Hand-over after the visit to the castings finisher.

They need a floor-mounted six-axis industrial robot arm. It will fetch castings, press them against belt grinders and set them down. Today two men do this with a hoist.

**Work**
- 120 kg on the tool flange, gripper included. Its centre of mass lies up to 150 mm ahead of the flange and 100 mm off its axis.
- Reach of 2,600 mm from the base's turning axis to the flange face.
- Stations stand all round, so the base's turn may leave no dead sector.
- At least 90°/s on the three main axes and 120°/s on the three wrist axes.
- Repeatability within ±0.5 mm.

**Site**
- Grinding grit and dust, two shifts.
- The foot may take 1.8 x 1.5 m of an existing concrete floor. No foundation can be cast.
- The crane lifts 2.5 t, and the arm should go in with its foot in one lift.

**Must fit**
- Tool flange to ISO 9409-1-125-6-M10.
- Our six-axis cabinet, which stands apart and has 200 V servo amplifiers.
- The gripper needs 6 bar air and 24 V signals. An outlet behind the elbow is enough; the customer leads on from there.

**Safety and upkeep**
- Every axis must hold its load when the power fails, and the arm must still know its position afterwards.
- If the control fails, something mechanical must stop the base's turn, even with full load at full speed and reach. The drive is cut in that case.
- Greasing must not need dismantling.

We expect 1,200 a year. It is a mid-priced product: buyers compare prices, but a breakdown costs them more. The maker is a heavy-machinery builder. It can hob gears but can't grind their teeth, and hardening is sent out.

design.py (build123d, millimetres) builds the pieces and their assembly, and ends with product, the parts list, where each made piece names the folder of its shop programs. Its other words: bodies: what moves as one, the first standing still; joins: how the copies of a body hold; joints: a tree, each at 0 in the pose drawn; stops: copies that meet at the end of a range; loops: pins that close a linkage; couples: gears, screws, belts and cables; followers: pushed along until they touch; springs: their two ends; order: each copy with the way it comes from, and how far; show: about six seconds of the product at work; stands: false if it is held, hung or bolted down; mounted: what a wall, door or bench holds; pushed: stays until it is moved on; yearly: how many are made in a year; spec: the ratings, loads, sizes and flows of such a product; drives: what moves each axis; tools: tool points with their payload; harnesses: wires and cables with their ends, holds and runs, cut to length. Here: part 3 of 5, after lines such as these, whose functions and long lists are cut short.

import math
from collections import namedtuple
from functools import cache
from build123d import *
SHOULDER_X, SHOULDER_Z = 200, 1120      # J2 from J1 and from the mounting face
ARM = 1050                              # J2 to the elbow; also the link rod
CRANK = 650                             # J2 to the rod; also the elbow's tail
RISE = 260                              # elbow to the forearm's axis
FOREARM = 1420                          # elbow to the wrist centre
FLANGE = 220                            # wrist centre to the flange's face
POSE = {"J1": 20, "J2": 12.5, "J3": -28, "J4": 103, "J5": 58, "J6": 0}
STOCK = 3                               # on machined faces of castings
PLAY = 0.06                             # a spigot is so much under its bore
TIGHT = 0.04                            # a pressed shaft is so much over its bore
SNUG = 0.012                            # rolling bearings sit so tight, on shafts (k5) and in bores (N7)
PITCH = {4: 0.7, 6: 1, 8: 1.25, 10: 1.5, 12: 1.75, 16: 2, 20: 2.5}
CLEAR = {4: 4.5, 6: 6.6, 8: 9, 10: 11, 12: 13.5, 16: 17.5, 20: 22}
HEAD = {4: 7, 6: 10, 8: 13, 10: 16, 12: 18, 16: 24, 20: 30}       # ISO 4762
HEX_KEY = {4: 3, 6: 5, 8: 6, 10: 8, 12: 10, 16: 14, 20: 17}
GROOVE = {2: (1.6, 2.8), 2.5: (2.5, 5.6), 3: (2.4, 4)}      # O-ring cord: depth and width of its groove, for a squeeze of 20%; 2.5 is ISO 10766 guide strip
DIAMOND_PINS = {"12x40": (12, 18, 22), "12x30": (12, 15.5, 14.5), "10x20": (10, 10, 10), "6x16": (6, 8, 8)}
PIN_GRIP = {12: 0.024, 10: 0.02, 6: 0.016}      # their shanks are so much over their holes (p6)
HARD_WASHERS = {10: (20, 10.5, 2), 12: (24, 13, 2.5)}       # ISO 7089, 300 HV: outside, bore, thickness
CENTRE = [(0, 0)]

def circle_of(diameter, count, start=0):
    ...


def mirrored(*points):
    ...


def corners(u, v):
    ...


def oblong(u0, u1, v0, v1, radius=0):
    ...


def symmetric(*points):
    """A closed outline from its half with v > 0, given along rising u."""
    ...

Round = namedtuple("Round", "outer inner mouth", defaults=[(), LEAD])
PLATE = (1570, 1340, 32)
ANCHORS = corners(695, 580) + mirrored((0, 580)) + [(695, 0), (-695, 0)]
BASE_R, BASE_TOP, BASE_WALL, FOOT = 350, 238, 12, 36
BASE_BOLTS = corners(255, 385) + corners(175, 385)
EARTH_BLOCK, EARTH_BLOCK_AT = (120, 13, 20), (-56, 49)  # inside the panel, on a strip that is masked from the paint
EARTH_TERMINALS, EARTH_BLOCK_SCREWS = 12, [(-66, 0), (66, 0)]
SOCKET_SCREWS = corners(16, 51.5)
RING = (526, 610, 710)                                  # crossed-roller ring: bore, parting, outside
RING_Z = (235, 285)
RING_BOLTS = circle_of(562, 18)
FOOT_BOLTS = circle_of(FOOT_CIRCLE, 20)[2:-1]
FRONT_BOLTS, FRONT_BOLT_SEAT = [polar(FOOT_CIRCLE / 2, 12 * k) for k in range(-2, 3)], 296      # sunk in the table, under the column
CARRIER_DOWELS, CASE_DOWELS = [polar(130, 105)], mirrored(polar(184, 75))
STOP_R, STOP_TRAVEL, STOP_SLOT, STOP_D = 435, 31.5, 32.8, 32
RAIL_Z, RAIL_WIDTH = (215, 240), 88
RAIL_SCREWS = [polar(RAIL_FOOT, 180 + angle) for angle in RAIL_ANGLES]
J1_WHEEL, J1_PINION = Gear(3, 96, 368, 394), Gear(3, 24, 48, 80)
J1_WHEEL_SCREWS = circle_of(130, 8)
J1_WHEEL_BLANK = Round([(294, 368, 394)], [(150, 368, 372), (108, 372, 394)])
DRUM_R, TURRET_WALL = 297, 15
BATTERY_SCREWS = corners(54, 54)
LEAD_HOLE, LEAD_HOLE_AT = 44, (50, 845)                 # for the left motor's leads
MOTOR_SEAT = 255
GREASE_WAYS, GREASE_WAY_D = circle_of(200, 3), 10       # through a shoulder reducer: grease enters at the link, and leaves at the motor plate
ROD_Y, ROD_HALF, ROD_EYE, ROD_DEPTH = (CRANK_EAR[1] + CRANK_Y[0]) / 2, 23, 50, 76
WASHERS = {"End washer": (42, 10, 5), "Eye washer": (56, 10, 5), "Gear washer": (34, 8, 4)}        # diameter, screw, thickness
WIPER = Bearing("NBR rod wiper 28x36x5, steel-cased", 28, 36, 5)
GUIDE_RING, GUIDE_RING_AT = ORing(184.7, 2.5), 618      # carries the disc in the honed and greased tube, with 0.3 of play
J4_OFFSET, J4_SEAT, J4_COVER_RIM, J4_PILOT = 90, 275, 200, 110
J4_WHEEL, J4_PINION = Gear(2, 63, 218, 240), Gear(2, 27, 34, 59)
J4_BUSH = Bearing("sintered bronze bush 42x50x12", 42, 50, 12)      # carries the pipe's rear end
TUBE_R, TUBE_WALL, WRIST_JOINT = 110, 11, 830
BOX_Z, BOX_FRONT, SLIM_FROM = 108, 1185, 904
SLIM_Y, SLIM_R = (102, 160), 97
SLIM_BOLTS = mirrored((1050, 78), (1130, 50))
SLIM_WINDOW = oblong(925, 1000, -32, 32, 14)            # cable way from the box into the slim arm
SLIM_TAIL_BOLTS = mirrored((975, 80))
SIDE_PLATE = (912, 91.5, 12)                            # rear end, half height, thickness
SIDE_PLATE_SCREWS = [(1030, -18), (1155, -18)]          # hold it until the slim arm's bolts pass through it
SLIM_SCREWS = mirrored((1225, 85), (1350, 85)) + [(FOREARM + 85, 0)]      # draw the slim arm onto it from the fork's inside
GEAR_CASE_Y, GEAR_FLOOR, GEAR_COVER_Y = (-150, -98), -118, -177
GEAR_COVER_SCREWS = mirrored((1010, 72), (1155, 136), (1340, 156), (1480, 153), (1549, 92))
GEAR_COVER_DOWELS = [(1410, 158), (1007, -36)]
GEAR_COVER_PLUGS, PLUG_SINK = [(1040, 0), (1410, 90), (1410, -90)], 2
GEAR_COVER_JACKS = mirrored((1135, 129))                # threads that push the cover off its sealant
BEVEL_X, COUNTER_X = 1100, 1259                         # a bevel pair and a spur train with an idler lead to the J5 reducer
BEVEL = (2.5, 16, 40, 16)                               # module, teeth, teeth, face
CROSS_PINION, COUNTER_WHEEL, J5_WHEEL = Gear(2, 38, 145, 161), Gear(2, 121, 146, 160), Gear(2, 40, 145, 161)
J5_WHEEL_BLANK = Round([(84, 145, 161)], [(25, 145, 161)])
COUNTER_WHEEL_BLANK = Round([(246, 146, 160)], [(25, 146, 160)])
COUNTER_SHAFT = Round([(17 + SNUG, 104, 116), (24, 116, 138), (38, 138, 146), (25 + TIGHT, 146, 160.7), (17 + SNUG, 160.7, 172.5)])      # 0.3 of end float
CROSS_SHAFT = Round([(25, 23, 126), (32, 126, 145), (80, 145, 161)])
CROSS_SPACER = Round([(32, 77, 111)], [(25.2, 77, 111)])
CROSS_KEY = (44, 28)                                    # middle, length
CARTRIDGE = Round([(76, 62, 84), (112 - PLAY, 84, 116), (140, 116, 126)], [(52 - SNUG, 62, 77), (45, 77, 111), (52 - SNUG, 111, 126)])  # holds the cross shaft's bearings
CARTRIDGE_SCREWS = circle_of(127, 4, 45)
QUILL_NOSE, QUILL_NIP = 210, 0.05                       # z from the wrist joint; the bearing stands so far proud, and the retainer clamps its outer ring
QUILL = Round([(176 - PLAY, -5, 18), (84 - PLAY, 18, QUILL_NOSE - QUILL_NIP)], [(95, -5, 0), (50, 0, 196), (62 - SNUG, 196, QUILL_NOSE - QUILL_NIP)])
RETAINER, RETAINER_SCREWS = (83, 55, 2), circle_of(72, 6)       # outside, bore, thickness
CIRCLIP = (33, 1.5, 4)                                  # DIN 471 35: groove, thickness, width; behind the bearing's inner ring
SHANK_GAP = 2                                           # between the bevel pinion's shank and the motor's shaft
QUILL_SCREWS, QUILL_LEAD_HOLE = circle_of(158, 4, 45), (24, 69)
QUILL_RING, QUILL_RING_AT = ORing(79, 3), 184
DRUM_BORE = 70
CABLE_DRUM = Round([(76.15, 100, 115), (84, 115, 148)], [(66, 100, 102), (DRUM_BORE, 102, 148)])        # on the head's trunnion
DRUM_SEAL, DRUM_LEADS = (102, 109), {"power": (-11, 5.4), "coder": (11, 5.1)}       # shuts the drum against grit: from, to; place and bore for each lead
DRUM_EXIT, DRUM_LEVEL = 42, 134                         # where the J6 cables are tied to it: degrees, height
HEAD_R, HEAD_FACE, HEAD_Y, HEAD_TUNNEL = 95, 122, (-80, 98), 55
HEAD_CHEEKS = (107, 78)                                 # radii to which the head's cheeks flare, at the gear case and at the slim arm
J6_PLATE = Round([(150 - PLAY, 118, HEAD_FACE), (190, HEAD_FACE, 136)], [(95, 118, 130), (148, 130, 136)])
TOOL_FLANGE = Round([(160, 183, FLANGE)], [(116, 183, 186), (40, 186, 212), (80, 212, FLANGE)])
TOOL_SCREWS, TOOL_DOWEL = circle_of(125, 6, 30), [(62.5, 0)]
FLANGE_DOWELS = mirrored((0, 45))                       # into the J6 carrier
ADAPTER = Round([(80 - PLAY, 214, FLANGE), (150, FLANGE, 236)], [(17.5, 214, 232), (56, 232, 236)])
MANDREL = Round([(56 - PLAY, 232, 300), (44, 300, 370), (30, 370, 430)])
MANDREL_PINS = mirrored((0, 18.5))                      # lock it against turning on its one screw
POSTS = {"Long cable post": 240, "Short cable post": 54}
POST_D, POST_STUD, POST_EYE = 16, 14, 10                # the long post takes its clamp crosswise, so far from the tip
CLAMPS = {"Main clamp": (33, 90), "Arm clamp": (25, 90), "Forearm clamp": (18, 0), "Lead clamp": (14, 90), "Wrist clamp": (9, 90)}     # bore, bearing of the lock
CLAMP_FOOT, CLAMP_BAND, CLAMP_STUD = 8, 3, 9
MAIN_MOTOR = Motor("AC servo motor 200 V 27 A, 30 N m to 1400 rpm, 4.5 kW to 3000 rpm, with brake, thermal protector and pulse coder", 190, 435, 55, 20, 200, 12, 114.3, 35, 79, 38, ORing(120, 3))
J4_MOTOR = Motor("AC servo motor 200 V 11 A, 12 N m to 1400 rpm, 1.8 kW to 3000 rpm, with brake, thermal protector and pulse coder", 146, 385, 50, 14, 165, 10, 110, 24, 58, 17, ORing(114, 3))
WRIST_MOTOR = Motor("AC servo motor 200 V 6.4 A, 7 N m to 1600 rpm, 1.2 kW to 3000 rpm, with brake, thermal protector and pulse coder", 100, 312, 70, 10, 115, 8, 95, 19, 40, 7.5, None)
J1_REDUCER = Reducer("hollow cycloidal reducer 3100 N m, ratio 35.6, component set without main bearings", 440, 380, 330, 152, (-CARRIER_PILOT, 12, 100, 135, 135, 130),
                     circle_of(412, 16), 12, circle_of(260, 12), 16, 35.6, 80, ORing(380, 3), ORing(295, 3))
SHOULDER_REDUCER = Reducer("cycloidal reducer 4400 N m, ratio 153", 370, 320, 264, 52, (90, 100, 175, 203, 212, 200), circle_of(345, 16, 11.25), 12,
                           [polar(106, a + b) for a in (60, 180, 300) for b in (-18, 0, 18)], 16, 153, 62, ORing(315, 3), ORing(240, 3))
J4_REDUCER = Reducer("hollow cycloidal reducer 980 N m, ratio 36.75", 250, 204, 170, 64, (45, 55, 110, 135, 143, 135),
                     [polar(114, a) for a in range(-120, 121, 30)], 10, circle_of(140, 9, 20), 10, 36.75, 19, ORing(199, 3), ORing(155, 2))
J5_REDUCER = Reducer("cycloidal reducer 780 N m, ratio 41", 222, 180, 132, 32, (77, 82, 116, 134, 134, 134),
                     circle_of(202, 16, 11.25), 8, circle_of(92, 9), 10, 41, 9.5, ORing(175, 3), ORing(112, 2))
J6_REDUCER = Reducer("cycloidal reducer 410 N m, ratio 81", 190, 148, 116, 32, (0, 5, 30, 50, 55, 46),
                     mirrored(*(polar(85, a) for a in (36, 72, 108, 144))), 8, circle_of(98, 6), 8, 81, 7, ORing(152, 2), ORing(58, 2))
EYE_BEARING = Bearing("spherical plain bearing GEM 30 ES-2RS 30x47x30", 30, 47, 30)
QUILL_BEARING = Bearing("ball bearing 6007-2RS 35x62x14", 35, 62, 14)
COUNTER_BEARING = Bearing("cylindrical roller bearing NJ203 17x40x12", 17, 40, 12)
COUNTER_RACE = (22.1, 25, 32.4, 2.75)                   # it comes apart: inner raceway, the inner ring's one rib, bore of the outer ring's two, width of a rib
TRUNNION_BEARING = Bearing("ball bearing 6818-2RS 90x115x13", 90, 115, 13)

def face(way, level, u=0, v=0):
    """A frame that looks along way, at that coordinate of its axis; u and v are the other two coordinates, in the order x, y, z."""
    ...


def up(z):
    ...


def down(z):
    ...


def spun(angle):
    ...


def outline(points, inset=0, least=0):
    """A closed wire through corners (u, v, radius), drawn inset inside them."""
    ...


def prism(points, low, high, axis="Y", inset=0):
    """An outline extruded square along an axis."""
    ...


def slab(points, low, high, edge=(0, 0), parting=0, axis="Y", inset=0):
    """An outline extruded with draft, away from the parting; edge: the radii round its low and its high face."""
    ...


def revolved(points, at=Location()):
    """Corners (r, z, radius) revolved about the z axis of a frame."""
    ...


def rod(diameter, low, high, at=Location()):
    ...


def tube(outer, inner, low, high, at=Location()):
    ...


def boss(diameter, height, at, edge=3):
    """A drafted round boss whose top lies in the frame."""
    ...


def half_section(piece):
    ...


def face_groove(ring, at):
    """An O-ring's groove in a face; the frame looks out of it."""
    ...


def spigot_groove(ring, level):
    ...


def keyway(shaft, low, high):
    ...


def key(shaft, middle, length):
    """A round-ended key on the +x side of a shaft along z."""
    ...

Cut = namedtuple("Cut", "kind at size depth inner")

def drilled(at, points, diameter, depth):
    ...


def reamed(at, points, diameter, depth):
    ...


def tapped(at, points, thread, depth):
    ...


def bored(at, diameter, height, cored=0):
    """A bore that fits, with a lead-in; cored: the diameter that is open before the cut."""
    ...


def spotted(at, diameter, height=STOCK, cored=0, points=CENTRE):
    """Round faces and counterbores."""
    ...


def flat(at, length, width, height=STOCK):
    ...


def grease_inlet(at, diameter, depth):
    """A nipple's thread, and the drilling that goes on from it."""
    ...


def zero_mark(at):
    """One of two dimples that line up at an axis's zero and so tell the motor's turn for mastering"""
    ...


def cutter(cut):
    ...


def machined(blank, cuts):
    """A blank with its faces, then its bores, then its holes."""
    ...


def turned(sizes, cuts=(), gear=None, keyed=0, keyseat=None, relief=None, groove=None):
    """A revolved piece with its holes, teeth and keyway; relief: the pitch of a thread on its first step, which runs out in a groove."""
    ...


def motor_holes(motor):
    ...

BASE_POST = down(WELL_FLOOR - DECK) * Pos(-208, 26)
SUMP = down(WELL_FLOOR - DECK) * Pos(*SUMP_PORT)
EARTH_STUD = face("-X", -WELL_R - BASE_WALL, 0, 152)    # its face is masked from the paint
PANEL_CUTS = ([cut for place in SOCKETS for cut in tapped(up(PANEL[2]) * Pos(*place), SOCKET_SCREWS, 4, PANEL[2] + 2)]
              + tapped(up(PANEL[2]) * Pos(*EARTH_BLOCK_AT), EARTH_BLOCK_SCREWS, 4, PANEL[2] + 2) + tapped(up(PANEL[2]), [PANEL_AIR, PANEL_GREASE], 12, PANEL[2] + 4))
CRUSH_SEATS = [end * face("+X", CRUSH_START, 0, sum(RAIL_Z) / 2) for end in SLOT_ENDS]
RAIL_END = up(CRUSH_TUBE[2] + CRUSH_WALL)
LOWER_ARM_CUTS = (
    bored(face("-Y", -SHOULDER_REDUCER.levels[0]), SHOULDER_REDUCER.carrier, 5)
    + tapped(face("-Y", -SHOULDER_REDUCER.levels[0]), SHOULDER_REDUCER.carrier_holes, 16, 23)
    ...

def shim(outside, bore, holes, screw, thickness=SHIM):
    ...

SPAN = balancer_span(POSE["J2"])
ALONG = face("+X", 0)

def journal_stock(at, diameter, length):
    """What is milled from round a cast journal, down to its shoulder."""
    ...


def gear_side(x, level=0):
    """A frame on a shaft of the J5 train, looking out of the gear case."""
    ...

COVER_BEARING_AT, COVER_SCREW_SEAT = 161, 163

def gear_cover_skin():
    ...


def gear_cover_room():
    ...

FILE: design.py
GEAR_COVER_CUTS = (
    flat(face("+Y", GEAR_CASE_Y[0], 1284), 606, 360)
    + spotted(face("+Y", -COVER_BEARING_AT, COUNTER_X), 66)
    + bored(face("+Y", -COVER_BEARING_AT - COUNTER_BEARING.width, COUNTER_X), COUNTER_BEARING.outer - SNUG, COUNTER_BEARING.width)
    + spotted(face("+Y", -COVER_BEARING_AT - COUNTER_BEARING.width - 0.5, COUNTER_X), 32, 14)
    + [cut for x, z in GEAR_COVER_DOWELS for cut in reamed(face("+Y", GEAR_CASE_Y[0], x, z), CENTRE, 6, 10)]
    + spotted(gear_side(0, COVER_SCREW_SEAT), 13, 14, points=GEAR_COVER_SCREWS)
    + drilled(gear_side(0, COVER_SCREW_SEAT), GEAR_COVER_SCREWS, CLEAR[6], 16)
    + spotted(gear_side(0, -GEAR_COVER_Y - PLUG_SINK), 26, PLUG_SINK, points=GEAR_COVER_PLUGS) + tapped(gear_side(0, -GEAR_COVER_Y - PLUG_SINK), GEAR_COVER_PLUGS, 12, 16)
    + tapped(face("+Y", GEAR_CASE_Y[0]), GEAR_COVER_JACKS, 6, 29))


def make_gear_cover():
    return machined(gear_cover_skin() - gear_cover_room(), GEAR_COVER_CUTS)


@cache
def slim_arm_skin():
    seat = SLIM_Y[0] - STOCK
    ramp = prism([(880, seat - 1), (1600, seat - 1), (1600, SLIM_Y[1]), (1020, SLIM_Y[1], 120), (880, 112)], -150, 150, "Z")
    shape = slab(symmetric((SLIM_FROM, BOX_Z - 6, 18), (FOREARM + SLIM_R, SLIM_R - 1, SLIM_R - 2)), seat, SLIM_Y[1] + 5, parting=seat) & ramp
    rim = [e for e in shape.edges() if e.bounding_box().min.Y > seat + 1 and not (e.length > 180 and 950 < e.center().X < 1100)]
    with BuildPart() as arm:
        add(shape.fillet(12, rim))
        add(boss(34, 5, face("+Y", SLIM_Y[1] + 2, FOREARM), 1))
    return arm.part


@cache
def slim_arm_room():
    """The cable channel, open toward the plate."""
    plan = symmetric((925, 32, 14), (1160, 32, 30), (1200, 79, 30), (FOREARM + 79, 79, 78))
    side = [(900, 60), (1600, 60), (1600, SLIM_Y[1] - 8), (1022, SLIM_Y[1] - 8, 110), (900, 110)]
    return prism(plan, 50, 170) & prism(side, -100, 100, "Z")


SLIM_BOLT_SEAT, SLIM_TAIL_SEAT, SLIM_SEAT = 144, 127, SLIM_Y[0] + SIDE_PLATE[2]
SLIM_SKIRT = SIDE_PLATE[2] - 0.5                        # hides the plate's edge
REBATE = (SIDE_PLATE[0] - 0.5, FOREARM + 10, 2 * SIDE_PLATE[1] + 1)       # from, to, width
SLIM_ARM_CUTS = (
    flat(face("-Y", SLIM_SEAT - SLIM_SKIRT, 1210), 636, 230, STOCK + 0.5)
    + flat(face("-Y", SLIM_SEAT, sum(REBATE[:2]) / 2), REBATE[1] - REBATE[0], REBATE[2], SLIM_SKIRT)
    + spotted(face("-Y", SLIM_SEAT, FOREARM), REBATE[2], SLIM_SKIRT, 160)
    + tapped(face("-Y", SLIM_SEAT), SLIM_SCREWS, 4, 15)
    + zero_mark(face("+X", FOREARM + SLIM_R, SLIM_SEAT + 6))
    + spotted(face("+Y", SLIM_TAIL_SEAT), 14, 21, points=SLIM_TAIL_BOLTS) + drilled(face("+Y", SLIM_TAIL_SEAT), SLIM_TAIL_BOLTS, CLEAR[6], 14)
    + spotted(face("+Y", SLIM_BOLT_SEAT), 19, SLIM_Y[1] - SLIM_BOLT_SEAT, points=SLIM_BOLTS)
    + drilled(face("+Y", SLIM_BOLT_SEAT), SLIM_BOLTS, CLEAR[10], 31))


def make_slim_arm():
    return machined(slim_arm_skin() - slim_arm_room(), SLIM_ARM_CUTS)


WRIST_CLAMP = face("+Y", SLIM_SEAT, 1212, 42)
SIDE_PLATE_FACE = face("-Y", SLIM_Y[0])
SIDE_PLATE_CUTS = (
    bored(face("-Y", SLIM_SEAT + 0.5, FOREARM), TRUNNION_BEARING.outer + 0.02, SIDE_PLATE[2] + 0.5, TRUNNION_BEARING.outer - 5)     # the bearing floats in it, so that the reducer alone places the head
    + tapped(WRIST_CLAMP, CENTRE, 8, SIDE_PLATE[2] + 3)
    + [cut for screw, points in ((10, SLIM_BOLTS), (6, SLIM_TAIL_BOLTS + SIDE_PLATE_SCREWS), (4, SLIM_SCREWS))
       for cut in drilled(SIDE_PLATE_FACE, points, CLEAR[screw], SIDE_PLATE[2] + 1)])


def trunnion_plate_blank():
    rear, half, thickness = SIDE_PLATE
    with BuildPart() as plate:
        with BuildSketch(Plane.XZ.offset(-SLIM_SEAT)):
            add(Face(outline(symmetric((rear, half, 11), (FOREARM + half, half, half)))))
            add(Face(outline(SLIM_WINDOW)), mode=Mode.SUBTRACT)
            with Locations((FOREARM, 0)):
                Circle((TRUNNION_BEARING.outer - 5) / 2, mode=Mode.SUBTRACT)
        extrude(amount=thickness)
    return plate.part


def make_trunnion_plate():
    return machined(trunnion_plate_blank(), SIDE_PLATE_CUTS)


TRUNNION = (face("+Y", SLIM_Y[0]), TRUNNION_BEARING.bore + SNUG, 17)
HEAD_SEAT, HEAD_NIPPLE = face("-Y", -J5_REDUCER.levels[0]), face("-X", -98, -66)        # the nipple feeds the far side of the J5 reducer


@cache
def wrist_head_skin():
    with BuildPart() as head:
        add(revolved([(0, 30), (70, 30), (HEAD_R, 85, 20), (HEAD_R, 104), (0, 104)], ALONG * spun(90)) & prism(oblong(0, 200, -100, 100), HEAD_Y[0] + 1, HEAD_Y[1] - 1))
        add(revolved([(0, 101), (HEAD_R + 1, 101, 3), (HEAD_R + 1, HEAD_FACE + STOCK), (0, HEAD_FACE + STOCK)], ALONG))
        add(slab(symmetric((0, 74, 8), (104, 70, 8)), HEAD_Y[0], -40, (3, 0)))
        add(slab(symmetric((0, 58, 8), (104, 66, 8)), 40, 78, (0, 5)))
        right, left = HEAD_CHEEKS
        skirt = J5_REDUCER.body / 2 + 8
        add(revolved([(0, 46), (68, 46), (right, 82, 8), (right, 95, 2), (skirt + 1, 95, 2), (skirt - 5, -HEAD_Y[0], 3), (0, -HEAD_Y[0])], face("-Y", 0)))
        add(revolved([(0, 46), (48, 46), (left, 90, 6), (left, HEAD_Y[1] + 1, 2), (0, HEAD_Y[1] + 1)], face("+Y", 0)))
        add(boss(20, 20, HEAD_NIPPLE, 2))
        add(boss(TRUNNION_BEARING.bore + 2 * STOCK, 41, face("+Y", SLIM_Y[0] + TRUNNION_BEARING.width), 2))
    return head.part


@cache
def wrist_head_room():
    with BuildPart() as room:
        add(prism(oblong(-HEAD_TUNNEL, HEAD_TUNNEL, -HEAD_TUNNEL, HEAD_TUNNEL, 12), -110, 160, "X"))
        add(prism(oblong(-110, 29, -110, 110), -HEAD_TUNNEL, HEAD_TUNNEL))
        add(rod(DRUM_BORE, 0, 150, face("+Y", 0)))
    return room.part


HEAD_CUTS = (
    spotted(face("+X", HEAD_FACE), 2 * HEAD_R + 10, cored=104)
    + bored(face("+X", HEAD_FACE - 5), 150, 5, 104)
    + tapped(face("+X", HEAD_FACE), J6_REDUCER.case_holes, 8, 19)
    + bored(face("+Y", CABLE_DRUM.outer[0][1] - 1), 76, 16, DRUM_BORE)
    + bored(HEAD_SEAT, J5_REDUCER.carrier, STOCK)
    + grease_inlet(HEAD_NIPPLE, 8, 90) + drilled(HEAD_SEAT, [(-8, 0)], 8.5, 12)
    + zero_mark(face("+Y", HEAD_R + 1, HEAD_FACE - 10))
    + tapped(HEAD_SEAT, J5_REDUCER.carrier_holes, 10, 26))


def make_wrist_head():
    return machined(wrist_head_skin() - wrist_head_room() - journal_stock(*TRUNNION), HEAD_CUTS)


QUILL_POST = down(-5) * Pos(66, 30)
QUILL_CUTS = (tapped(down(-5), motor_holes(WRIST_MOTOR), 8, 26) + drilled(down(-5), QUILL_SCREWS, CLEAR[6], 24)
              + drilled(down(-5), [(QUILL_LEAD_HOLE[1], 0)], QUILL_LEAD_HOLE[0], 24) + tapped(QUILL_POST, CENTRE, 10, 26)
              + tapped(up(QUILL_NOSE - QUILL_NIP), RETAINER_SCREWS, 4, 12))
CARTRIDGE_CUTS = drilled(up(126), CARTRIDGE_SCREWS, CLEAR[6], 11) + drilled(up(126), circle_of(94, 4), 9, 43)      # screws, grease ways

COUNTER_WHEEL_CUTS = drilled(up(COUNTER_WHEEL.z1), circle_of(180, 14) + circle_of(105, 7), 25, 15)      # lighten it and let the grease pass
DRUM_CUTS = flat(Pos(0, 38, DRUM_LEVEL - 14), 40, 44, 27) + drilled(spun(DRUM_EXIT) * face("+X", 42, 0, DRUM_LEVEL), mirrored((0, 7)), 6.6, 9)     # way out, and the eyes for the tie
CROSS_SHAFT_CUTS = tapped(down(CROSS_SHAFT.outer[0][1]), CENTRE, 8, 19)
# Grease enters between the J6 motor and its reducer, and leaves through the flange, behind its cap
J6_NIPPLE, J6_OUTLET = face("+Y", HEAD_R, 0, 126.5), spun(140) * face("+X", TOOL_FLANGE.outer[0][0] / 2, 0, 192)
J6_PLATE_CUTS = (drilled(down(HEAD_FACE), J6_REDUCER.case_holes, CLEAR[8], 15) + tapped(down(118), motor_holes(WRIST_MOTOR), 8, 15) + zero_mark(face("+X", HEAD_R, 0, 130))
                 + tapped(J6_NIPPLE, CENTRE, 6, 8) + drilled(J6_NIPPLE, CENTRE, 4.2, 48))
FLANGE_SCREW_SEAT = 202
TOOL_FLANGE_CUTS = (spotted(up(FLANGE_SCREW_SEAT), 14, FLANGE - FLANGE_SCREW_SEAT, points=J6_REDUCER.carrier_holes)
                    + drilled(up(FLANGE_SCREW_SEAT), J6_REDUCER.carrier_holes, CLEAR[8], 17)
                    + tapped(up(FLANGE), TOOL_SCREWS, 10, 18) + reamed(up(FLANGE), TOOL_DOWEL, 10, 12)
                    + reamed(down(TOOL_FLANGE.inner[0][2]), FLANGE_DOWELS, 10, 12) + zero_mark(face("+X", TOOL_FLANGE.outer[0][0] / 2, 0, 189))
                    + tapped(J6_OUTLET, CENTRE, 8, 11) + drilled(J6_OUTLET, CENTRE, 5.5, 61))
ADAPTER_CUTS = drilled(up(236), TOOL_SCREWS, CLEAR[10], 17) + reamed(up(236), TOOL_DOWEL, 10, 17) + reamed(up(232), MANDREL_PINS, 12, 19)
MANDREL_CUTS = tapped(down(232), CENTRE, 16, 32) + reamed(down(232), MANDREL_PINS, 12, 17)


def make_j5_quill():
    return turned(QUILL, QUILL_CUTS, groove=(QUILL_RING, QUILL_RING_AT))


def make_j5_cartridge():
    return turned(CARTRIDGE, CARTRIDGE_CUTS)


def make_j5_cross_shaft():
    return turned(CROSS_SHAFT, CROSS_SHAFT_CUTS, CROSS_PINION, keyseat=CROSS_KEY)


def make_j5_spacer():
    return turned(CROSS_SPACER)


def make_j5_counter_shaft():
    return turned(COUNTER_SHAFT)


def make_j5_counter_wheel():
    return turned(COUNTER_WHEEL_BLANK, COUNTER_WHEEL_CUTS, COUNTER_WHEEL)


def make_j5_wheel():
    return turned(J5_WHEEL_BLANK, gear=J5_WHEEL, keyed=25)


def make_cartridge_shim():
    return shim(CARTRIDGE.outer[2][0], 113, CARTRIDGE_SCREWS, 6)


def make_quill_shim():
    with BuildPart() as ring:
        add(shim(175, 142, QUILL_SCREWS, 6))
        with Locations((QUILL_LEAD_HOLE[1], 0)):
            Hole(QUILL_LEAD_HOLE[0] / 2 + 2.5)
    return ring.part


def make_bearing_retainer():
    outside, bore, thickness = RETAINER
    return shim(outside, bore, RETAINER_SCREWS, 4, thickness)


def make_cable_drum():
    return turned(CABLE_DRUM, DRUM_CUTS)


def make_j6_plate():
    return turned(J6_PLATE, J6_PLATE_CUTS)


def make_tool_flange():
    return turned(TOOL_FLANGE, TOOL_FLANGE_CUTS)


def make_tool_adapter():
    return turned(ADAPTER, ADAPTER_CUTS)


def make_work_mandrel():
    return turned(MANDREL, MANDREL_CUTS)


def post_sizes(name):
    return Round([(10, -POST_STUD, 0), (POST_D, 0, POSTS[name])])


def post_tip(name):
    """Where a post takes its clamp."""
    return face("+X", POST_D / 2, 0, POSTS[name] - POST_EYE) if name == "Long cable post" else up(POSTS[name])


def post_cuts(name):
    return tapped(post_tip(name), CENTRE, 8, POST_D + 3)


def make_long_cable_post():
    return turned(post_sizes("Long cable post"), post_cuts("Long cable post"), relief=PITCH[10])


def make_short_cable_post():
    return turned(post_sizes("Short cable post"), post_cuts("Short cable post"), relief=PITCH[10])


# ================================================================ bought parts
@cache
def make_screw(thread, length):
    r, head = thread / 2, HEAD[thread] / 2
    with BuildPart() as screw:
        with BuildSketch(Plane.XZ):
            Polygon((0, -length), (r, -length), (r, 0), (head, 0), (head, 0.9 * thread), (head - 0.1 * thread, thread), (0, thread), align=None)
        revolve(axis=Axis.Z)
        with BuildSketch(Plane.XY.offset(thread)):
            RegularPolygon(HEX_KEY[thread] / 2, 6, major_radius=False)
        extrude(amount=-0.55 * thread, mode=Mode.SUBTRACT)
    return screw.part


def hexagon(flats, low, high):
    return prism(circle_of(flats / math.cos(math.pi / 6), 6), low, high, "Z")


def make_lock_nut():
    return hexagon(30, 0, 15) + rod(29, 15, 20) - rod(20, 0, 20)


EARTH_COLLAR, EARTH_LUG, EARTH_WASHER = 4, 1, 0.7       # thicknesses on the stud


def make_earth_stud():
    return rod(6, -9, 15) + hexagon(12, 0, EARTH_COLLAR)


def make_lock_washer():
    return tube(11, 6.4, 0, EARTH_WASHER)


def make_earth_nut():
    return hexagon(10, 0, 5.2) - rod(6, 0, 5.2)


def make_anchor():
    return rod(20, -PLATE[2], 48) + rod(44, 0, 4) + hexagon(30, 4, 22)      # the stud goes on 170 into the concrete


def make_grease_plug():
    return rod(12, -10, 0) - hexagon(6, -5, 0)


def make_grease_nipple():
    return rod(10, -6, 0) + hexagon(11, 0, 5) + revolved([(0, 5), (2.4, 5), (2.4, 8), (3.3, 9.5), (2, 12), (0, 12)])


def make_small_plug():
    return rod(8, -8, 0) - hexagon(4, -3, 0)


def make_small_nipple():
    return rod(6, -5.5, 0) + hexagon(7, 0, 3) + revolved([(0, 3), (2.4, 3), (2.4, 6), (3.3, 7.5), (2, 10), (0, 10)])


def make_outlet_plug():
    return rod(12, -12, 0) + rod(17, 0, 3) + hexagon(13, 3, 9)


def make_circlip():
    groove, thickness, width = CIRCLIP
    with BuildPart() as clip:
        with BuildSketch():
            Circle(groove / 2 + width)
            with Locations((groove / 2 + 3, 0)):
                RectangleRounded(6, 14, 2)
            Circle(groove / 2, mode=Mode.SUBTRACT)
            with Locations((groove / 2 + 3, 0)):
                Rectangle(10, 3, mode=Mode.SUBTRACT)
            with Locations(mirrored((groove / 2 + 3, 4))):
                Circle(1.25, mode=Mode.SUBTRACT)
        extrude(amount=thickness)
    return clip.part


def make_dowel(diameter, length):
    return rod(diameter, 0, length)


def make_diamond_pin(diameter, shank, head):
    """The head's lands lie on the y axis, between flanks at 30 degrees to it; its hole may be off along x."""
    tip = (diameter - PLAY) / 2 + diameter / 12 / math.tan(math.radians(30))
    waist = tip * math.tan(math.radians(30))
    with BuildPart() as pin:
        revolve(half_section(Round([(diameter + PIN_GRIP[diameter], 0, shank), (diameter - PLAY, shank, shank + head)])), Axis.Z)
        with BuildSketch(Plane.XY.offset(shank)):
            Circle(diameter)
            Polygon((waist, 0), (0, tip), (-waist, 0), (0, -tip), align=None, mode=Mode.SUBTRACT)
        extrude(amount=head, mode=Mode.SUBTRACT)
    return pin.part


def make_key(sizes):
    return key(25, *sizes)


def make_buffer(diameter, height):
    return revolved([(0, -18), (6, -18), (6, 0), (diameter / 2, 0), (diameter / 2, height, 4), (0, height)])


GROMMETS = {"Grommet": (LEAD_HOLE, 14, TURRET_WALL), "Quill grommet": (QUILL_LEAD_HOLE[0], 9, QUILL.outer[0][2] - QUILL.outer[0][1])}       # hole, bore, wall


def make_grommet(hole, bore, wall):
    r = hole / 2
    return revolved([(bore / 2, 3), (r + 4, 3, 2), (r + 4, 0), (r, 0), (r, -wall), (r + 1.5, -wall), (r - 2, -wall - 4), (bore / 2, -wall - 4)])


def make_drum_seal():
    with BuildPart() as seal:
        with BuildSketch(Plane.XY.offset(DRUM_SEAL[0])):
            Circle(DRUM_BORE / 2 + 0.8)
            for x, bore in DRUM_LEADS.values():
                with Locations((x, 0)):
                    Circle(bore / 2, mode=Mode.SUBTRACT)
        extrude(amount=DRUM_SEAL[1] - DRUM_SEAL[0])
    return seal.part


def clamp_eye(name):
    """The frame in a clamp's bore; it looks along the bundle."""
    return face("+X", 0, 0, CLAMP_FOOT + CLAMP_BAND + CLAMPS[name][0] / 2)


def make_clamp(name):
    # hinged band, rubber lining and lock screw are one solid
    (bore, lock), eye = CLAMPS[name], clamp_eye(name)
    with BuildPart() as clamp:
        add([rod(8, -CLAMP_STUD, 0), hexagon(13, 0, CLAMP_FOOT + 2), rod(bore + 2 * CLAMP_BAND, -10, 10, eye)])
        add(eye * spun(lock) * prism(oblong(-3, 3, 0, bore / 2 + CLAMP_BAND + 10), -8, 8, "Z"))
        add(rod(7, -6, 6, eye * spun(lock) * face("+X", 0, bore / 2 + CLAMP_BAND + 5)))
        add(rod(bore, -10, 10, eye), mode=Mode.SUBTRACT)
    return clamp.part


def make_hard_washer(screw):
    outside, bore, thickness = HARD_WASHERS[screw]
    return tube(outside, bore, 0, thickness)


def make_access_plug():
    return rod(20, -12, 0) - hexagon(10, -6, 0)


UNION_TAIL, ELBOW_OUTLET = -16, face("-X", -24, 0, 15)      # where hose or cable leaves a bulkhead part, and the sump's elbow


def make_air_union():
    return rod(12, UNION_TAIL, 0) + hexagon(17, 0, 6) + rod(14, 6, 20) - rod(5, UNION_TAIL, 20) - rod(8, 4, 20)


def make_grease_union():
    return rod(12, UNION_TAIL, 0) + hexagon(17, 0, 8) + up(8) * make_grease_nipple() - rod(5, UNION_TAIL, 2)


def make_grease_elbow():
    return rod(12, -10, 0) + hexagon(17, 0, 6) + rod(15, 6, 23) + rod(13, -24, 0, ELBOW_OUTLET) - rod(6, -10, 19) - rod(5, -24, 0, ELBOW_OUTLET)


def make_hand_socket():
    return rod(12, UNION_TAIL, 0) + hexagon(17, 0, 4) + tube(15, 11, 4, 15) + rod(8, 4, 13)


def make_wiper():
    r, out, w = WIPER.bore / 2, WIPER.outer / 2, WIPER.width
    return revolved([(out, 0), (out, w), (r + 1, w), (r + 1, 2), (r - 0.2, 0), (r + 0.6, -0.5), (r + 2, 1), (out - 1, 0)])


def make_guide_ring():
    half = GROOVE[GUIDE_RING.cord][1] / 2 - 0.05
    return tube(GUIDE_RING.inside + 2 * GUIDE_RING.cord, GUIDE_RING.inside, -half, half) - prism(oblong(0, 100, -1.5, 1.5), -5, 5, "Z")


def make_j4_bush():
    return tube(J4_BUSH.outer, J4_BUSH.bore + 0.1, 0, J4_BUSH.width)


def make_lip_seal(seal):
    r, out, w = seal.bore / 2, seal.outer / 2, seal.width
    return revolved([(out, 0), (out, w), (r + 1, w), (r - 0.3, 2), (r + 2, 0.5), (r + 2.5, w - 2), (out - 2, w - 2), (out - 2, 0)])


def make_sealing_cap(bore):
    r = bore / 2
    return revolved([(0, 0), (r + 0.15, 0), (r + 0.15, 7), (r - 2, 7), (r - 2, 2), (0, 2)])      # the bore squeezes its 1 mm rubber skin by 15%


def make_o_ring(inside, cord):
    return Solid.make_torus((inside + cord) / 2, cord / 2)


def race(radius, level, size):
    """The line round a row of balls or rollers, as it runs up a ring's face."""
    return [(radius, level - size), (radius + size, level - 0.4 * size), (radius + size, level + 0.4 * size), (radius, level + size)]


def bearing_race(bearing, play):
    middle, size = (bearing.bore + bearing.outer) / 4 + play, min(0.3 * bearing.width, (bearing.outer - bearing.bore) / 7)
    return [(middle + 20 * play, 0), *race(middle, bearing.width / 2, size + play), (middle + 20 * play, bearing.width)]


def make_outer_ring(bearing):
    (rim, _), *row, _ = bearing_race(bearing, 0.02)
    low, high = (6, bearing.width - 6) if bearing == EYE_BEARING else (0, bearing.width)
    return revolved([(rim, low), *row, (rim, high), (bearing.outer / 2, high), (bearing.outer / 2, low)])


def make_inner_ring(bearing):
    return revolved([*bearing_race(bearing, -0.02), (bearing.bore / 2, bearing.width), (bearing.bore / 2, 0)])


def make_counter_outer_ring():
    (raceway, _, ribs, rib), width = COUNTER_RACE, COUNTER_BEARING.width
    return turned(Round([(COUNTER_BEARING.outer, 0, width)], [(ribs, 0, rib), (raceway + 0.04, rib, width - rib), (ribs, width - rib, width)], 0.3))


def make_counter_inner_ring():
    """Its rib lies at z = 0, against the shaft's shoulder; the other end slides into the rollers."""
    (raceway, shoulder, _, rib), width = COUNTER_RACE, COUNTER_BEARING.width
    return turned(Round([(shoulder, 0, rib), (raceway, rib, width)], [(COUNTER_BEARING.bore, 0, width)], 0.3))


def holed(solid, cuts):
    return solid.cut(*map(cutter, cuts))


RING_THREADS = tapped(up(RING_Z[1]), FOOT_BOLTS, 16, 34) + tapped(up(RING_Z[1]), FRONT_BOLTS, 12, 28)
RING_BOLT_SEAT = RING_Z[0] + 32


def make_j1_ring_inner():
    low, high = RING_Z[0], RING_Z[1] - 4
    r = (RING[1] - PLAY) / 2
    return holed(revolved([(RING[0] / 2, high), (RING[0] / 2, low), (r, low), *race(r, sum(RING_Z) / 2, 12), (r, high)]),
                 drilled(up(high), RING_BOLTS, CLEAR[12], 50) + spotted(up(RING_BOLT_SEAT), 20, 20, points=RING_BOLTS))


def make_j1_ring_outer():
    low, high = RING_Z[0] + 5, RING_Z[1]
    r, outside = (RING[1] + PLAY) / 2, (RING[2] - PLAY) / 2
    return holed(revolved([(outside, high), (outside, low), (r + 1, low), *race(r, sum(RING_Z) / 2, 12 + PLAY), (r + 1, high)]), RING_THREADS)


# ---- servo motors: z = 0 on the flange, the shaft toward +z, sockets and key on +x
PLUGS = {"main power": (40, 42, 42), "power": (23, 30, 52), "coder": (17, 26, 52), "brake": (12, 17, 36)}       # thread, shell, length to the elbow
# The two M12 sockets of a wrist motor are sunk into its side; those of J5 face the hatch, and those of J6 the head's hollow trunnion.
WRIST_SOCKETS = {kind: face("+X", WRIST_MOTOR.side / 2 - 1, 0, offset - J6_PLATE.outer[0][1]) for kind, (offset, _) in DRUM_LEADS.items()}


def sockets(motor):
    """Where each socket's flange sits on a motor."""
    shield = motor.cap - motor.length
    places = {"main power": (shield + 26, 16), "power": (shield + 24, 14), "coder": (shield - 26, -14), "brake": (-130, 0)}
    names = {MAIN_MOTOR: ("main power", "coder", "brake"), J4_MOTOR: ("power", "coder"), WRIST_MOTOR: ()}[motor]
    return {name: face("+X", motor.side / 2 + 5, places[name][1], places[name][0]) * spun(90) for name in names}


def socket(name, at):
    thread, shell, _ = PLUGS[name]
    return at * (prism(oblong(-shell / 2 - 2, shell / 2 + 2, -shell / 2 - 2, shell / 2 + 2, 3), -16, 0, "Z") + rod(thread, 0, 12))


def eight_sided(motor, radius):
    flat_at, corner_at = motor.side / 2 - 2, (motor.circle - HEAD[motor.screw]) / 2 - 2
    run = corner_at * math.sqrt(2) - flat_at
    return symmetric((-flat_at, run, radius), (-run, flat_at, radius), (run, flat_at, radius), (flat_at, run, radius))


def motor_room(motor):
    """Diameter of the frame's bore, and where the brake, the stator and the rear shield begin and end."""
    front, shield = -motor.flange - 14, motor.cap - motor.length
    return 0.82 * motor.side, front, front - 0.14 * motor.length, shield + 20, shield


def make_motor_frame(motor):
    bore, front, _, rear, shield = motor_room(motor)
    half = motor.side / 2
    with BuildPart() as frame:
        add(prism(oblong(-half, half, -half, half, motor.side / 9), -motor.flange, 0, "Z"))
        add(prism(eight_sided(motor, 3), shield, -motor.flange, "Z"))
        add(prism(eight_sided(motor, 3), -motor.flange - 0.12 * motor.length, -motor.flange, "Z", -1))
        add(rod(motor.pilot - PLAY, 0, 3))
        add([socket(name, at) for name, at in sockets(motor).items() if name != "coder"] or [tube(19, 12, -4, 0, at) for at in WRIST_SOCKETS.values()])
        add([rod(bore, rear, front), rod(2 * motor.shaft + 10, rear - 14, front + 14), rod(motor.shaft + 6, shield, 3)], mode=Mode.SUBTRACT)
        add([rod(CLEAR[motor.screw], -motor.flange, 0, Pos(*p)) for p in motor_holes(motor)], mode=Mode.SUBTRACT)
        if motor.ring:
            add(face_groove(motor.ring, up(0)), mode=Mode.SUBTRACT)
    return frame.part


def make_motor_bearing(motor):
    return tube(2 * motor.shaft + 10, motor.shaft + 5 + PLAY, 0, 14)


def make_motor_stator(motor):
    bore, _, start, rear, _ = motor_room(motor)
    r, gap, ends = bore / 2, 0.3 * bore, 0.13 * bore
    return revolved([(gap + 2, rear + 3), (r - 5, rear + 3), (r - 5, rear + ends), (r, rear + ends), (r, start - ends), (r - 5, start - ends), (r - 5, start - 3),
                     (gap + 2, start - 3), (gap, start - ends), (gap, rear + ends)])


def make_motor_brake(motor):
    bore, front, end, _, _ = motor_room(motor)
    r, disc = motor.shaft / 2 + 5, 0.36 * bore
    return revolved([(r, front), (0.45 * bore, front), (0.45 * bore, end), (r, end), (r, front - 14.3), (disc + 1, front - 14.3), (disc + 1, front - 7.7), (r, front - 7.7)])


def shaft_thread(motor):
    return [] if motor == WRIST_MOTOR else tapped(up(motor.reach), CENTRE, 10 if motor == MAIN_MOTOR else 8, 24)


def make_motor_rotor(motor):
    bore, front, start, rear, shield = motor_room(motor)
    r, magnets, disc, ends = motor.shaft / 2 + 2.5, 0.3 * bore - 1, 0.36 * bore, 0.13 * bore
    collar = {MAIN_MOTOR: J1_PINION.z0, J4_MOTOR: J4_PINION.z0, WRIST_MOTOR: 10}[motor]
    rotor = revolved([(0, shield - 14), (0.22 * bore, shield - 14), (0.22 * bore, shield - 12), (r, shield - 12), (r, rear + ends), (magnets, rear + ends), (magnets, start - ends),
                      (r, start - ends), (r, front - 14), (disc, front - 14), (disc, front - 8), (r, front - 8), (r, collar), (motor.shaft / 2, collar),
                      (motor.shaft / 2, motor.reach), (0, motor.reach)], spun(180))
    rotor += key(motor.shaft, (collar + motor.reach) / 2, motor.reach - collar - 3)
    return holed(rotor, shaft_thread(motor)) if shaft_thread(motor) else rotor


def make_pulse_coder(motor):
    """The coder's board with its chips, on a ring that stands round the code disc."""
    bore, _, _, _, shield = motor_room(motor)
    with BuildPart() as coder:
        add([tube(0.56 * bore, 0.48 * bore, shield - 20, shield), rod(0.76 * bore, shield - 21.6, shield - 20)])
        with Locations([(*p, shield - 23) for p in circle_of(0.36 * bore, 3)]):
            Box(0.14 * bore, 0.14 * bore, 3)
    return coder.part


def make_coder_cap(motor):
    shield, flats = motor.cap - motor.length, min(motor.side, motor.circle - HEAD[motor.screw] - 4)
    sides = eight_sided(motor, 8) if motor == WRIST_MOTOR else [(*p, 8) for p in circle_of(flats / math.cos(math.pi / 12), 12)]
    with BuildPart() as cap:
        add(slab(sides, -motor.length, shield, (5, 0), 0, "Z"))
        add(prism(sides, shield - 8, shield, "Z", -1.5))
        if motor != WRIST_MOTOR:        # ribs up the corners, a dimple, and four screws in flutes
            add([rod(4, 8 - motor.length, shield, Pos(*p)) for p in circle_of(flats / math.cos(math.pi / 12) - 2.5, 12)])
            add([rod(11, -motor.length, shield - 8, Pos(*p)) for p in circle_of(flats - 4, 4, 45)], mode=Mode.SUBTRACT)
            add(rod(10, -motor.length, 1 - motor.length), mode=Mode.SUBTRACT)
            add([rod(6, shield - 11, shield - 8, Pos(*p)) for p in circle_of(flats - 5, 4, 45)])
        add([socket(name, at) for name, at in sockets(motor).items() if name == "coder"])
        add(prism(sides, -motor.length + 4, shield, "Z", 9), mode=Mode.SUBTRACT)
    return cap.part


def plug_outlet(name):
    _, shell, length = PLUGS[name]
    return face("+X", 1.7 * shell, 0, length + 0.7 * shell)


def make_elbow_plug(name):
    thread, shell, length = PLUGS[name]
    bend = Solid.revolve(up(length) * Face(Wire.make_circle(0.45 * shell)), 90, Axis((0.7 * shell, 0, length), (0, 1, 0)))
    with BuildPart() as plug:
        add([rod(shell + 3, 0, 20), rod(shell, 20, length), bend, rod(shell, -shell, 0, plug_outlet(name))])
        add(rod(thread, 0, 13), mode=Mode.SUBTRACT)
    return plug.part


# ---- cycloidal reducers: z runs from the output face toward the motor; discs and pins are drawn out of mesh
def disc_room(reducer):
    output, start, _, _, _, back = reducer.levels
    return start + 0.32 * (back - start), start + 0.7 * (back - start)


def main_races(reducer, play):
    _, start, _, _, _, back = reducer.levels
    low, high = disc_room(reducer)
    return [race(reducer.carrier / 2 + play, level, reducer.body / 40 + play) * (reducer != J1_REDUCER) for level in ((start + low) / 2, (high + back) / 2)]


def spigot_level(reducer):
    """Where the O-ring lies on the case's spigot; a case with a short spigot seals on its flange."""
    _, _, under, over, end, _ = reducer.levels
    if reducer == J5_REDUCER:
        return under - 9
    return (over + end) / 2 if end - over > 6 else None


def make_reducer_case(reducer):
    _, start, under, over, end, back = reducer.levels
    low, high = disc_room(reducer)
    r, body, flange, pin = reducer.carrier / 2 + 0.3, (reducer.body - PLAY) / 2, (reducer.flange - PLAY) / 2, reducer.body / 80
    first, second = main_races(reducer, PLAY / 2)
    seal = spigot_level(reducer)
    spigot = [(body, end), (body, over)] * (end > over)
    with BuildPart() as case:
        add(revolved([(r, start), *first, (r, low), (r + 2 * pin, low), (r + 2 * pin, high), (r, high), *second, (r, end), *spigot,
                      (flange, over), (flange, under), (body, under), (body, start + 1), (body - 1, start)]))
        add([rod(2 * pin, low, high, Pos(*p)) for p in circle_of(2 * r + 4 * pin, 30, 6)])
        add(spigot_groove(reducer.case_ring, seal) if seal else face_groove(reducer.case_ring, up(over)), mode=Mode.SUBTRACT)
    return holed(case.part, [Cut("spot", up(under) * Pos(*p), CLEAR[reducer.case_screw], over - under - 1, 0) for p in reducer.case_holes])


def carrier_threads(reducer):
    blind = reducer in (J1_REDUCER, J6_REDUCER)
    return tapped(down(reducer.levels[0]), reducer.carrier_holes, reducer.carrier_screw, 1.9 * reducer.carrier_screw) if blind else []


def carrier_posts(reducer):
    return circle_of((reducer.bore + reducer.carrier) / 2, 6, 15) if carrier_threads(reducer) else reducer.carrier_holes


def make_reducer_carrier(reducer):
    output, _, _, _, _, back = reducer.levels
    low, high = disc_room(reducer)
    r, bore = (reducer.carrier - PLAY) / 2, reducer.bore / 2
    first, second = main_races(reducer, -PLAY / 2)
    with BuildPart() as carrier:
        add(revolved([(bore, output), (r, output), *first, (r, low), (bore, low)]))
        add([rod(1.6 * reducer.carrier_screw, low, high, Pos(*p)) for p in carrier_posts(reducer)])
        add(revolved([(bore, high), (r, high), *second, (r, back), (bore, back)]))
        add(face_groove(reducer.carrier_ring, down(output)), mode=Mode.SUBTRACT)
        if reducer == J1_REDUCER:
            add([cutter(cut) for cut in reamed(down(output), CARRIER_DOWELS, 12, 24)], mode=Mode.SUBTRACT)
        if reducer == J6_REDUCER:
            add([cutter(cut) for cut in reamed(down(output), FLANGE_DOWELS, 10, 11)], mode=Mode.SUBTRACT)
        if reducer == J4_REDUCER:
            add(tube(J4_PILOT - PLAY, reducer.bore, output - 4, output))
        if reducer == SHOULDER_REDUCER:     # the planets of the first stage
            add([rod(size, back, back + 14, Pos(*p)) if size < 30 else rod(size, back + 3, back + 14, Pos(*p)) for p in circle_of(122, 3) for size in (24, 72)])
            add([rod(GREASE_WAY_D, output, back, Pos(*p)) for p in GREASE_WAYS], mode=Mode.SUBTRACT)
    return holed(carrier.part, carrier_threads(reducer) or drilled(up(back), reducer.carrier_holes, CLEAR[reducer.carrier_screw], back - output))


def make_cycloid_disc(reducer):
    low, high = disc_room(reducer)
    tip, lobe = reducer.carrier / 2 + reducer.body / 80, reducer.body / 90
    valleys, tips = circle_of(2 * (tip - lobe), 29), circle_of(2 * tip, 29, 180 / 29)
    with BuildPart() as disc:
        with BuildSketch():
            add(Face(Wire([Edge.make_three_point_arc(a, b, c) for a, b, c in zip(valleys, tips, valleys[1:] + valleys[:1])])))
            Circle(reducer.bore / 2 + 4, mode=Mode.SUBTRACT)
            with Locations(carrier_posts(reducer)):
                Circle(0.8 * reducer.carrier_screw + PLAY, mode=Mode.SUBTRACT)
            if reducer == SHOULDER_REDUCER:
                with Locations(GREASE_WAYS):
                    Circle(GREASE_WAY_D / 2, mode=Mode.SUBTRACT)
        extrude(amount=(high - low) / 2 - 1)
    return disc.part


J1_INPUT_TOP = RING_Z[1] - J1_WHEEL_BLANK.inner[0][2]
J1_INPUT_THREADS = tapped(down(J1_INPUT_TOP), J1_WHEEL_SCREWS, 8, 18)


def input_shaft(reducer, diameter, low, high):
    start, end = disc_room(reducer)
    return rod(diameter, low, high) + rod(reducer.bore + 7.9, start + PLAY, end - PLAY)


def keyed_bore(motor, at):
    return at * (rod(motor.shaft + 0.03, 0, motor.reach + 0.1) + keyway(motor.shaft, 0, motor.reach))


def make_j1_input():
    return holed(input_shaft(J1_REDUCER, 150 - PLAY, J1_INPUT_TOP, 110) - rod(108, -100, 120), J1_INPUT_THREADS)


def make_shoulder_input():
    return input_shaft(SHOULDER_REDUCER, 49, 120, MOTOR_SEAT - J1_PINION.z0) - keyed_bore(MAIN_MOTOR, down(MOTOR_SEAT))


def make_j4_input():
    seat = rod(56 + TIGHT, J4_WHEEL.z0, J4_WHEEL.z1) + key(56, (J4_WHEEL.z0 + J4_WHEEL.z1) / 2, 20)
    return input_shaft(J4_REDUCER, 62, 65, J4_WHEEL.z0) + seat - rod(46, 60, 250)


def make_j5_input():
    seat = rod(25 + TIGHT, J5_WHEEL.z0, J5_WHEEL.z1) + key(25, (J5_WHEEL.z0 + J5_WHEEL.z1) / 2, 15)
    return input_shaft(J5_REDUCER, 30, 89, J5_WHEEL.z0) + seat


J6_OUTPUT = TOOL_FLANGE.inner[0][2]


def make_j6_input():
    seat = J6_OUTPUT - J6_PLATE.outer[0][1]
    return input_shaft(J6_REDUCER, 30, 12, seat - 10) - keyed_bore(WRIST_MOTOR, down(seat))


# ---- bevel pair: z runs from the cones' common tip toward each gear's back
def bevel_teeth(teeth, mate):
    module, _, _, width = BEVEL
    cone, slant = math.atan2(teeth, mate), module * math.hypot(teeth, mate) / 2

    def at(scale, height, side=0):
        return Vector(slant * math.sin(cone) + height * math.cos(cone), side, slant * math.cos(cone) - height * math.sin(cone)) * scale

    small = 1 - width / slant
    flank = [(-1.5, 0.8 if teeth < mate else 1.1), (0, 0.76), (1, 0.27 if teeth < mate else 0.33)]
    section = [(h * module, -w * module) for h, w in flank] + [(h * module, w * module) for h, w in flank[::-1]]
    tooth = Solid.make_loft([Wire.make_polygon([at(scale, *p) for p in section]) for scale in (small + 0.005, 0.995)], True)
    rim = [(p.X, p.Z) for p in (at(small, -2.4 * module), at(small, -1.25 * module), at(1, -1.25 * module), at(1, -2.4 * module))]
    return rim, [spun(360 * k / teeth) * tooth for k in range(teeth)]


def make_bevel_pinion():
    rim, teeth = bevel_teeth(*BEVEL[1:3])
    shoulder_at, seat = BEVEL_X - WRIST_JOINT - QUILL_NOSE, BEVEL_X - WRIST_JOINT - QUILL.outer[0][1] - SHANK_GAP
    groove = shoulder_at + QUILL_BEARING.width
    with BuildPart() as pinion:
        add(revolved([(0, rim[1][1]), *rim[1:3], (20, rim[2][1] + 4), (20, shoulder_at), (17.51, shoulder_at), (17.51, groove + 5), (17, groove + 7), (17, seat - 10), (0, seat - 10)]))
        add(teeth)
        add([keyed_bore(WRIST_MOTOR, down(seat)), tube(36, CIRCLIP[0], groove, groove + CIRCLIP[1] + 0.1)], mode=Mode.SUBTRACT)
    return pinion.part


BEVEL_FRONT = CROSS_SHAFT.outer[0][1] - 1


def make_bevel_wheel():
    rim, teeth = bevel_teeth(*BEVEL[2:0:-1])
    back = CARTRIDGE.outer[0][1]
    with BuildPart() as wheel:
        add(revolved([(12.5, BEVEL_FRONT), (rim[0][0] - 2, BEVEL_FRONT), *rim, (44, 32), (24, 34), (24, back - 3), (16, back - 2), (16, back), (12.5, back)]))
        add(teeth)
        add(keyway(25, 0, back), mode=Mode.SUBTRACT)
    return wheel.part


# ---- sockets and battery
SOCKET_DEPTH, CELL = 22, (33, 61)
CELLS, LID_SCREWS = corners(17.5, 17.5), mirrored((0, 46))
BATTERY_THREADS = tapped(up(14), LID_SCREWS, 4, 10)


def make_panel_socket():
    """Size 16 B bulkhead housing, 57 over the pegs of its two locking levers; the insert's frame carries the leading earth contact."""
    with BuildPart() as housing:
        add([prism(oblong(-23, 23, -58, 58, 4), 0, 4, "Z"), prism(oblong(-21.5, 21.5, -45, 45, 5), 4, 29, "Z"), prism(oblong(-17, 17, -40, 40, 3), -SOCKET_DEPTH, 0, "Z")])
        add(prism(oblong(-18, 18, -41, 41, 3), 14, 29, "Z"), mode=Mode.SUBTRACT)
        lever = prism([(18, 9, 4), (40, 9, 4), (66, 34, 3), (60, 41, 3), (40, 28, 4), (18, 42, 4)], -26.5, 26.5, "X") - prism(oblong(0, 56, 0, 50), -22.5, 22.5, "X")
        for turn in (0, 180):
            add([spun(turn) * lever, rod(7, -28.5, 28.5, spun(turn) * face("+X", 0, 28, 16))])
        with Locations([(*p, 4) for p in SOCKET_SCREWS]):
            Hole(CLEAR[4] / 2, 4)
    return housing.part


def make_earth_block():
    length, width, height = EARTH_BLOCK
    foot = EARTH_BLOCK_SCREWS[1][0] + 5
    with BuildPart() as block:
        add([prism(oblong(-foot, foot, -width / 2, width / 2, 3), 0, 3, "Z"), prism(oblong(-length / 2, length / 2, -width / 2, width / 2), 3, height, "Z")])
        with Locations(EARTH_BLOCK_SCREWS):
            Hole(CLEAR[4] / 2)
    return block.part


def make_battery_case():
    with BuildPart() as case:
        add([prism(oblong(-63, 63, -63, 63, 8), 0, 4, "Z"), prism(oblong(-46, 46, -53, 53, 8), 4, 14, "Z"), prism(oblong(-41, 41, -41, 41, 14), -54, 0, "Z")])
        add([rod(CELL[0] + 1.4, 14 - CELL[1], 14, Pos(*p)) for p in CELLS], mode=Mode.SUBTRACT)
    return holed(case.part, drilled(up(4), BATTERY_SCREWS, CLEAR[6], 5) + BATTERY_THREADS)


def make_battery_lid():
    return holed(prism(oblong(-46, 46, -53, 53, 8), 14, 18, "Z"), drilled(up(18), LID_SCREWS, CLEAR[4], 5))


def make_cell():
    return rod(CELL[0], 0, CELL[1] - 1.5) + rod(9, 0, CELL[1])


TURRET = up(PLATE[2])
GROUND = TURRET * spun(-POSE["J1"])
SHOULDER = TURRET * Pos(SHOULDER_X, 0, SHOULDER_Z)
LOWER = SHOULDER * Rot(0, POSE["J2"], 0)
CRANKED = SHOULDER * Rot(0, -POSE["J3"], 0)
ELBOW = Pos((LOWER * up(ARM)).position) * Rot(0, -POSE["J3"], 0)
LINK = Pos((CRANKED * Pos(-CRANK, ROD_Y)).position) * Rot(0, POSE["J2"], 0)
FORE = ELBOW * up(RISE) * Rot(POSE["J4"], 0, 0)
WRIST = FORE * Pos(FOREARM, 0) * Rot(0, -POSE["J5"], 0)
HAND = WRIST * ALONG * spun(POSE["J6"])
CAN_LEAN = math.degrees(math.asin(ARM * math.sin(math.radians(POSE["J2"])) / SPAN))


def spot(frame, *point):
    return list((frame * Pos(*(point or (0, 0, 0)))).position)


def toward(frame, *way):
    return list((frame * Pos(*(way or (0, 0, 1)))).position - frame.position)


def meshed(angle, teeth, mate, bearing):
    """How a mate is turned to mesh with a gear turned by angle, when it lies at that bearing from it."""
    return bearing + 180 + (180 + (bearing - angle) * teeth) / mate

# ================================================================ copies, in the order of assembly
# Screws in metal, posts, grease plugs and the balancers' threads go in with anaerobic locker, which also seals those that reach into grease.
# The J1 gear case, the gear cover, the trunnion plate, the slim arm and the J6 motor are bedded on flange sealant. Neither film is drawn
PLACES, BODIES, JOINS, SCREWS, O_RINGS, ORDER = {}, {}, [], {}, {}, []
benches = [ORDER]


def place(piece, body, *frames):
    """Records copies of a piece on a body, and gives their names."""
    names = [f"{piece}-{len(PLACES.setdefault(piece, [])) + k + 1}" for k in range(len(frames))]
    PLACES[piece] += frames
    BODIES.setdefault(body, []).extend(names)
    return names


def fit(names, frame=None, travel=0, **how):
    """A step of assembly: the copies come in along the frame's z axis."""
    benches[-1].append({"put": names, **({"from": toward(frame), "travel": travel} if frame else how)})
    return names


def put(piece, body, frame, travel=0):
    """One copy, which comes from +z of its frame, or from -z if travel is negative."""
    return fit(place(piece, body, frame), (frame if travel > 0 else frame * down(0)) if travel else None, abs(travel))[0]


def screws(thread, length, body, frame, points=CENTRE, travel=0, aside=0):
    """Screws that go in together; aside: they are first brought in along the frame's y axis, under something that overhangs."""
    name, travel = f"Screw M{thread}x{length}", travel or length + 2
    SCREWS[name] = (thread, length)
    names = place(name, body, *(frame * Pos(*p) for p in points))
    return fit(names, path=[toward(frame, 0, 0, travel), toward(frame, 0, aside, 0)]) if aside else fit(names, frame, travel)


def start(group):
    benches[-1].append({"group": group, "steps": []})
    benches.append(benches[-1][-1]["steps"])


def finish(frame=None, travel=0, **how):
    benches.pop()
    fit(["@" + benches[-1][-1]["group"]], frame, travel, **how)


def join(first, second, how="press"):
    JOINS.append([first, second, how])


def diamond_pins(size, body, frame, points, host, centre=(0, 0)):
    """Pins in a joint face that only clock a piece about its pilot or dowel at centre: their lands lie across the line to it."""
    places = (frame * Pos(x, y, -DIAMOND_PINS[size][1]) * spun(math.degrees(math.atan2(y - centre[1], x - centre[0]))) for x, y in points)
    for pin in fit(place(f"Diamond pin {size}", body, *places), frame, 30):
        join(pin, host)


def dowel_pair(size, body, frame, points, host):
    """A round dowel places the piece, and a diamond pin clocks it."""
    join(put(f"Dowel {size}", body, frame * Pos(*points[0], -DIAMOND_PINS[size][1]), 30), host)
    diamond_pins(size, body, frame, points[1:], host, points[0])


def body_of(copy):
    return next(body for body, names in BODIES.items() if copy in names)


def shaft_bearing(name, frame, travel, housing_body, shaft):
    """Both rings of a bearing, pressed onto a shaft before this goes into its housing."""
    _, inner = fit(place(f"{name} outer", housing_body, frame) + place(f"{name} inner", body_of(shaft), frame), frame, travel)
    join(inner, shaft)


def bearing(name, frame, travel, housing, shaft_body):
    """Both rings of a bearing, pressed into a housing; gives the inner ring."""
    outer, inner = fit(place(f"{name} outer", body_of(housing), frame) + place(f"{name} inner", shaft_body, frame), frame if travel > 0 else frame * down(0), abs(travel))
    join(outer, housing)
    return inner


def o_ring(ring, body, frame, travel, in_face=True):
    """An O-ring in the groove of a face that looks along the frame, or round a spigot."""
    name = f"O-ring {ring.inside}x{ring.cord}"
    O_RINGS[name] = ring
    put(name, body, frame * up(-GROOVE[ring.cord][0] / 2 * in_face), travel)


def grease_fittings(body, frame, ports):
    put("Grease nipple", body, frame * ports[0], 10)
    put("Grease plug", body, frame * ports[1] * up(-1), 15)


MOTORS = {"Main motor": MAIN_MOTOR, "J4 motor": J4_MOTOR, "Wrist motor": WRIST_MOTOR}
REDUCERS = {"J1 reducer": J1_REDUCER, "Shoulder reducer": SHOULDER_REDUCER, "J4 reducer": J4_REDUCER, "J5 reducer": J5_REDUCER, "J6 reducer": J6_REDUCER}
DRIVEN = {}


def motor(axis, name, body, frame, turn=0):
    _, front, _, rear, _ = motor_room(MOTORS[name])
    parts = {part: place(f"{name} {part}", body, frame)[0] for part in ("frame", "stator", "brake", "coder", "cap")}
    parts["rotor"], = place(f"{name} rotor", f"{axis} rotor", frame * spun(turn))
    DRIVEN[axis] = {"at": frame, "body": body, "motor": MOTORS[name], **parts}
    return [*parts.values(), *place(f"{name} bearing", body, frame * up(front), frame * up(rear - 14))]


def motor_screws(axis, length):
    sizes, drive = DRIVEN[axis]["motor"], DRIVEN[axis]
    screws(sizes.screw, length, drive["body"], drive["at"] * down(-sizes.flange), motor_holes(sizes), sizes.length - sizes.flange - 10)


def reducer(name, frame, case, carrier, driven, turn=0, input_turn=0):
    """A reducer on the bench, with its two O-rings."""
    sizes = REDUCERS[name]
    low, high = disc_room(sizes)
    fit(place(f"{name} case", case, frame) + place(f"{name} carrier", carrier, frame * spun(turn))
        + place(f"{name} disc", carrier, *(frame * spun(turn) * up(z) for z in (low, (low + high) / 2 + 1))) + place(f"{name} input", driven, frame * spun(input_turn)))
    o_ring(sizes.case_ring, case, frame * up(spigot_level(sizes) or sizes.levels[3]), 110, not spigot_level(sizes))
    o_ring(sizes.carrier_ring, carrier, frame * down(sizes.levels[0]), 100)


def washer(piece, body, frame):
    """An end washer and its screw."""
    put(piece, body, frame, 10)
    _, screw, thickness = WASHERS[piece]
    screws(screw, 5 * thickness, body, frame * up(thickness))


def post(piece, body, frame, clamp, turn=0, path=None):
    """A cable post and its clamp, which stays open until the harness is laid."""
    fit(place(piece, body, frame), path=path or [toward(frame, 0, 0, 20)])
    put(clamp, body, frame * post_tip(piece) * spun(turn), 12)


def hard_washers(screw, body, frame, points, aside=0):
    fit(place(f"Washer M{screw}", body, *(frame * Pos(*p) for p in points)), path=[toward(frame, 0, 0, 5)] + [toward(frame, 0, aside, 0)] * bool(aside))


# ---- base and J1
put("Floor plate", "base", GROUND)
fit(place("Anchor", "base", *(GROUND * Pos(*p) for p in ANCHORS)), GROUND, 40)
start("base")
put("Base", "base", GROUND)
post("Short cable post", "base", GROUND * BASE_POST, "Main clamp")
put("Grease elbow", "base", GROUND * SUMP, 20)
put("Earth stud", "base", GROUND * EARTH_STUD, 200)
finish(GROUND, 60)
screws(20, 65, "base", GROUND * up(FOOT), BASE_BOLTS)
start("J1 stop")
put("Stop rail", "base", GROUND)
STOP_AT = GROUND * Pos(-STOP_R, 0)
put("Stop pin", "J1 stop", STOP_AT, -100)
put("Stop sleeve", "J1 stop", STOP_AT, 70)
put("Lock nut", "J1 stop", STOP_AT * up(RING_Z[1]), 30)
for seat, side in zip(CRUSH_SEATS, ("right", "left")):      # the screw keeps the tube on its seat, and slides out through the rail's end as the tube folds
    start(f"{side} crush tube")
    put("Crush tube", "base", GROUND * seat)
    put("Stop striker", "base", GROUND * seat, -12)
    finish(GROUND, 30)
    screws(10, 180, "base", GROUND * seat * RAIL_END)
finish(GROUND, 40)
screws(12, 45, "base", GROUND * up(RAIL_Z[1]), RAIL_SCREWS)
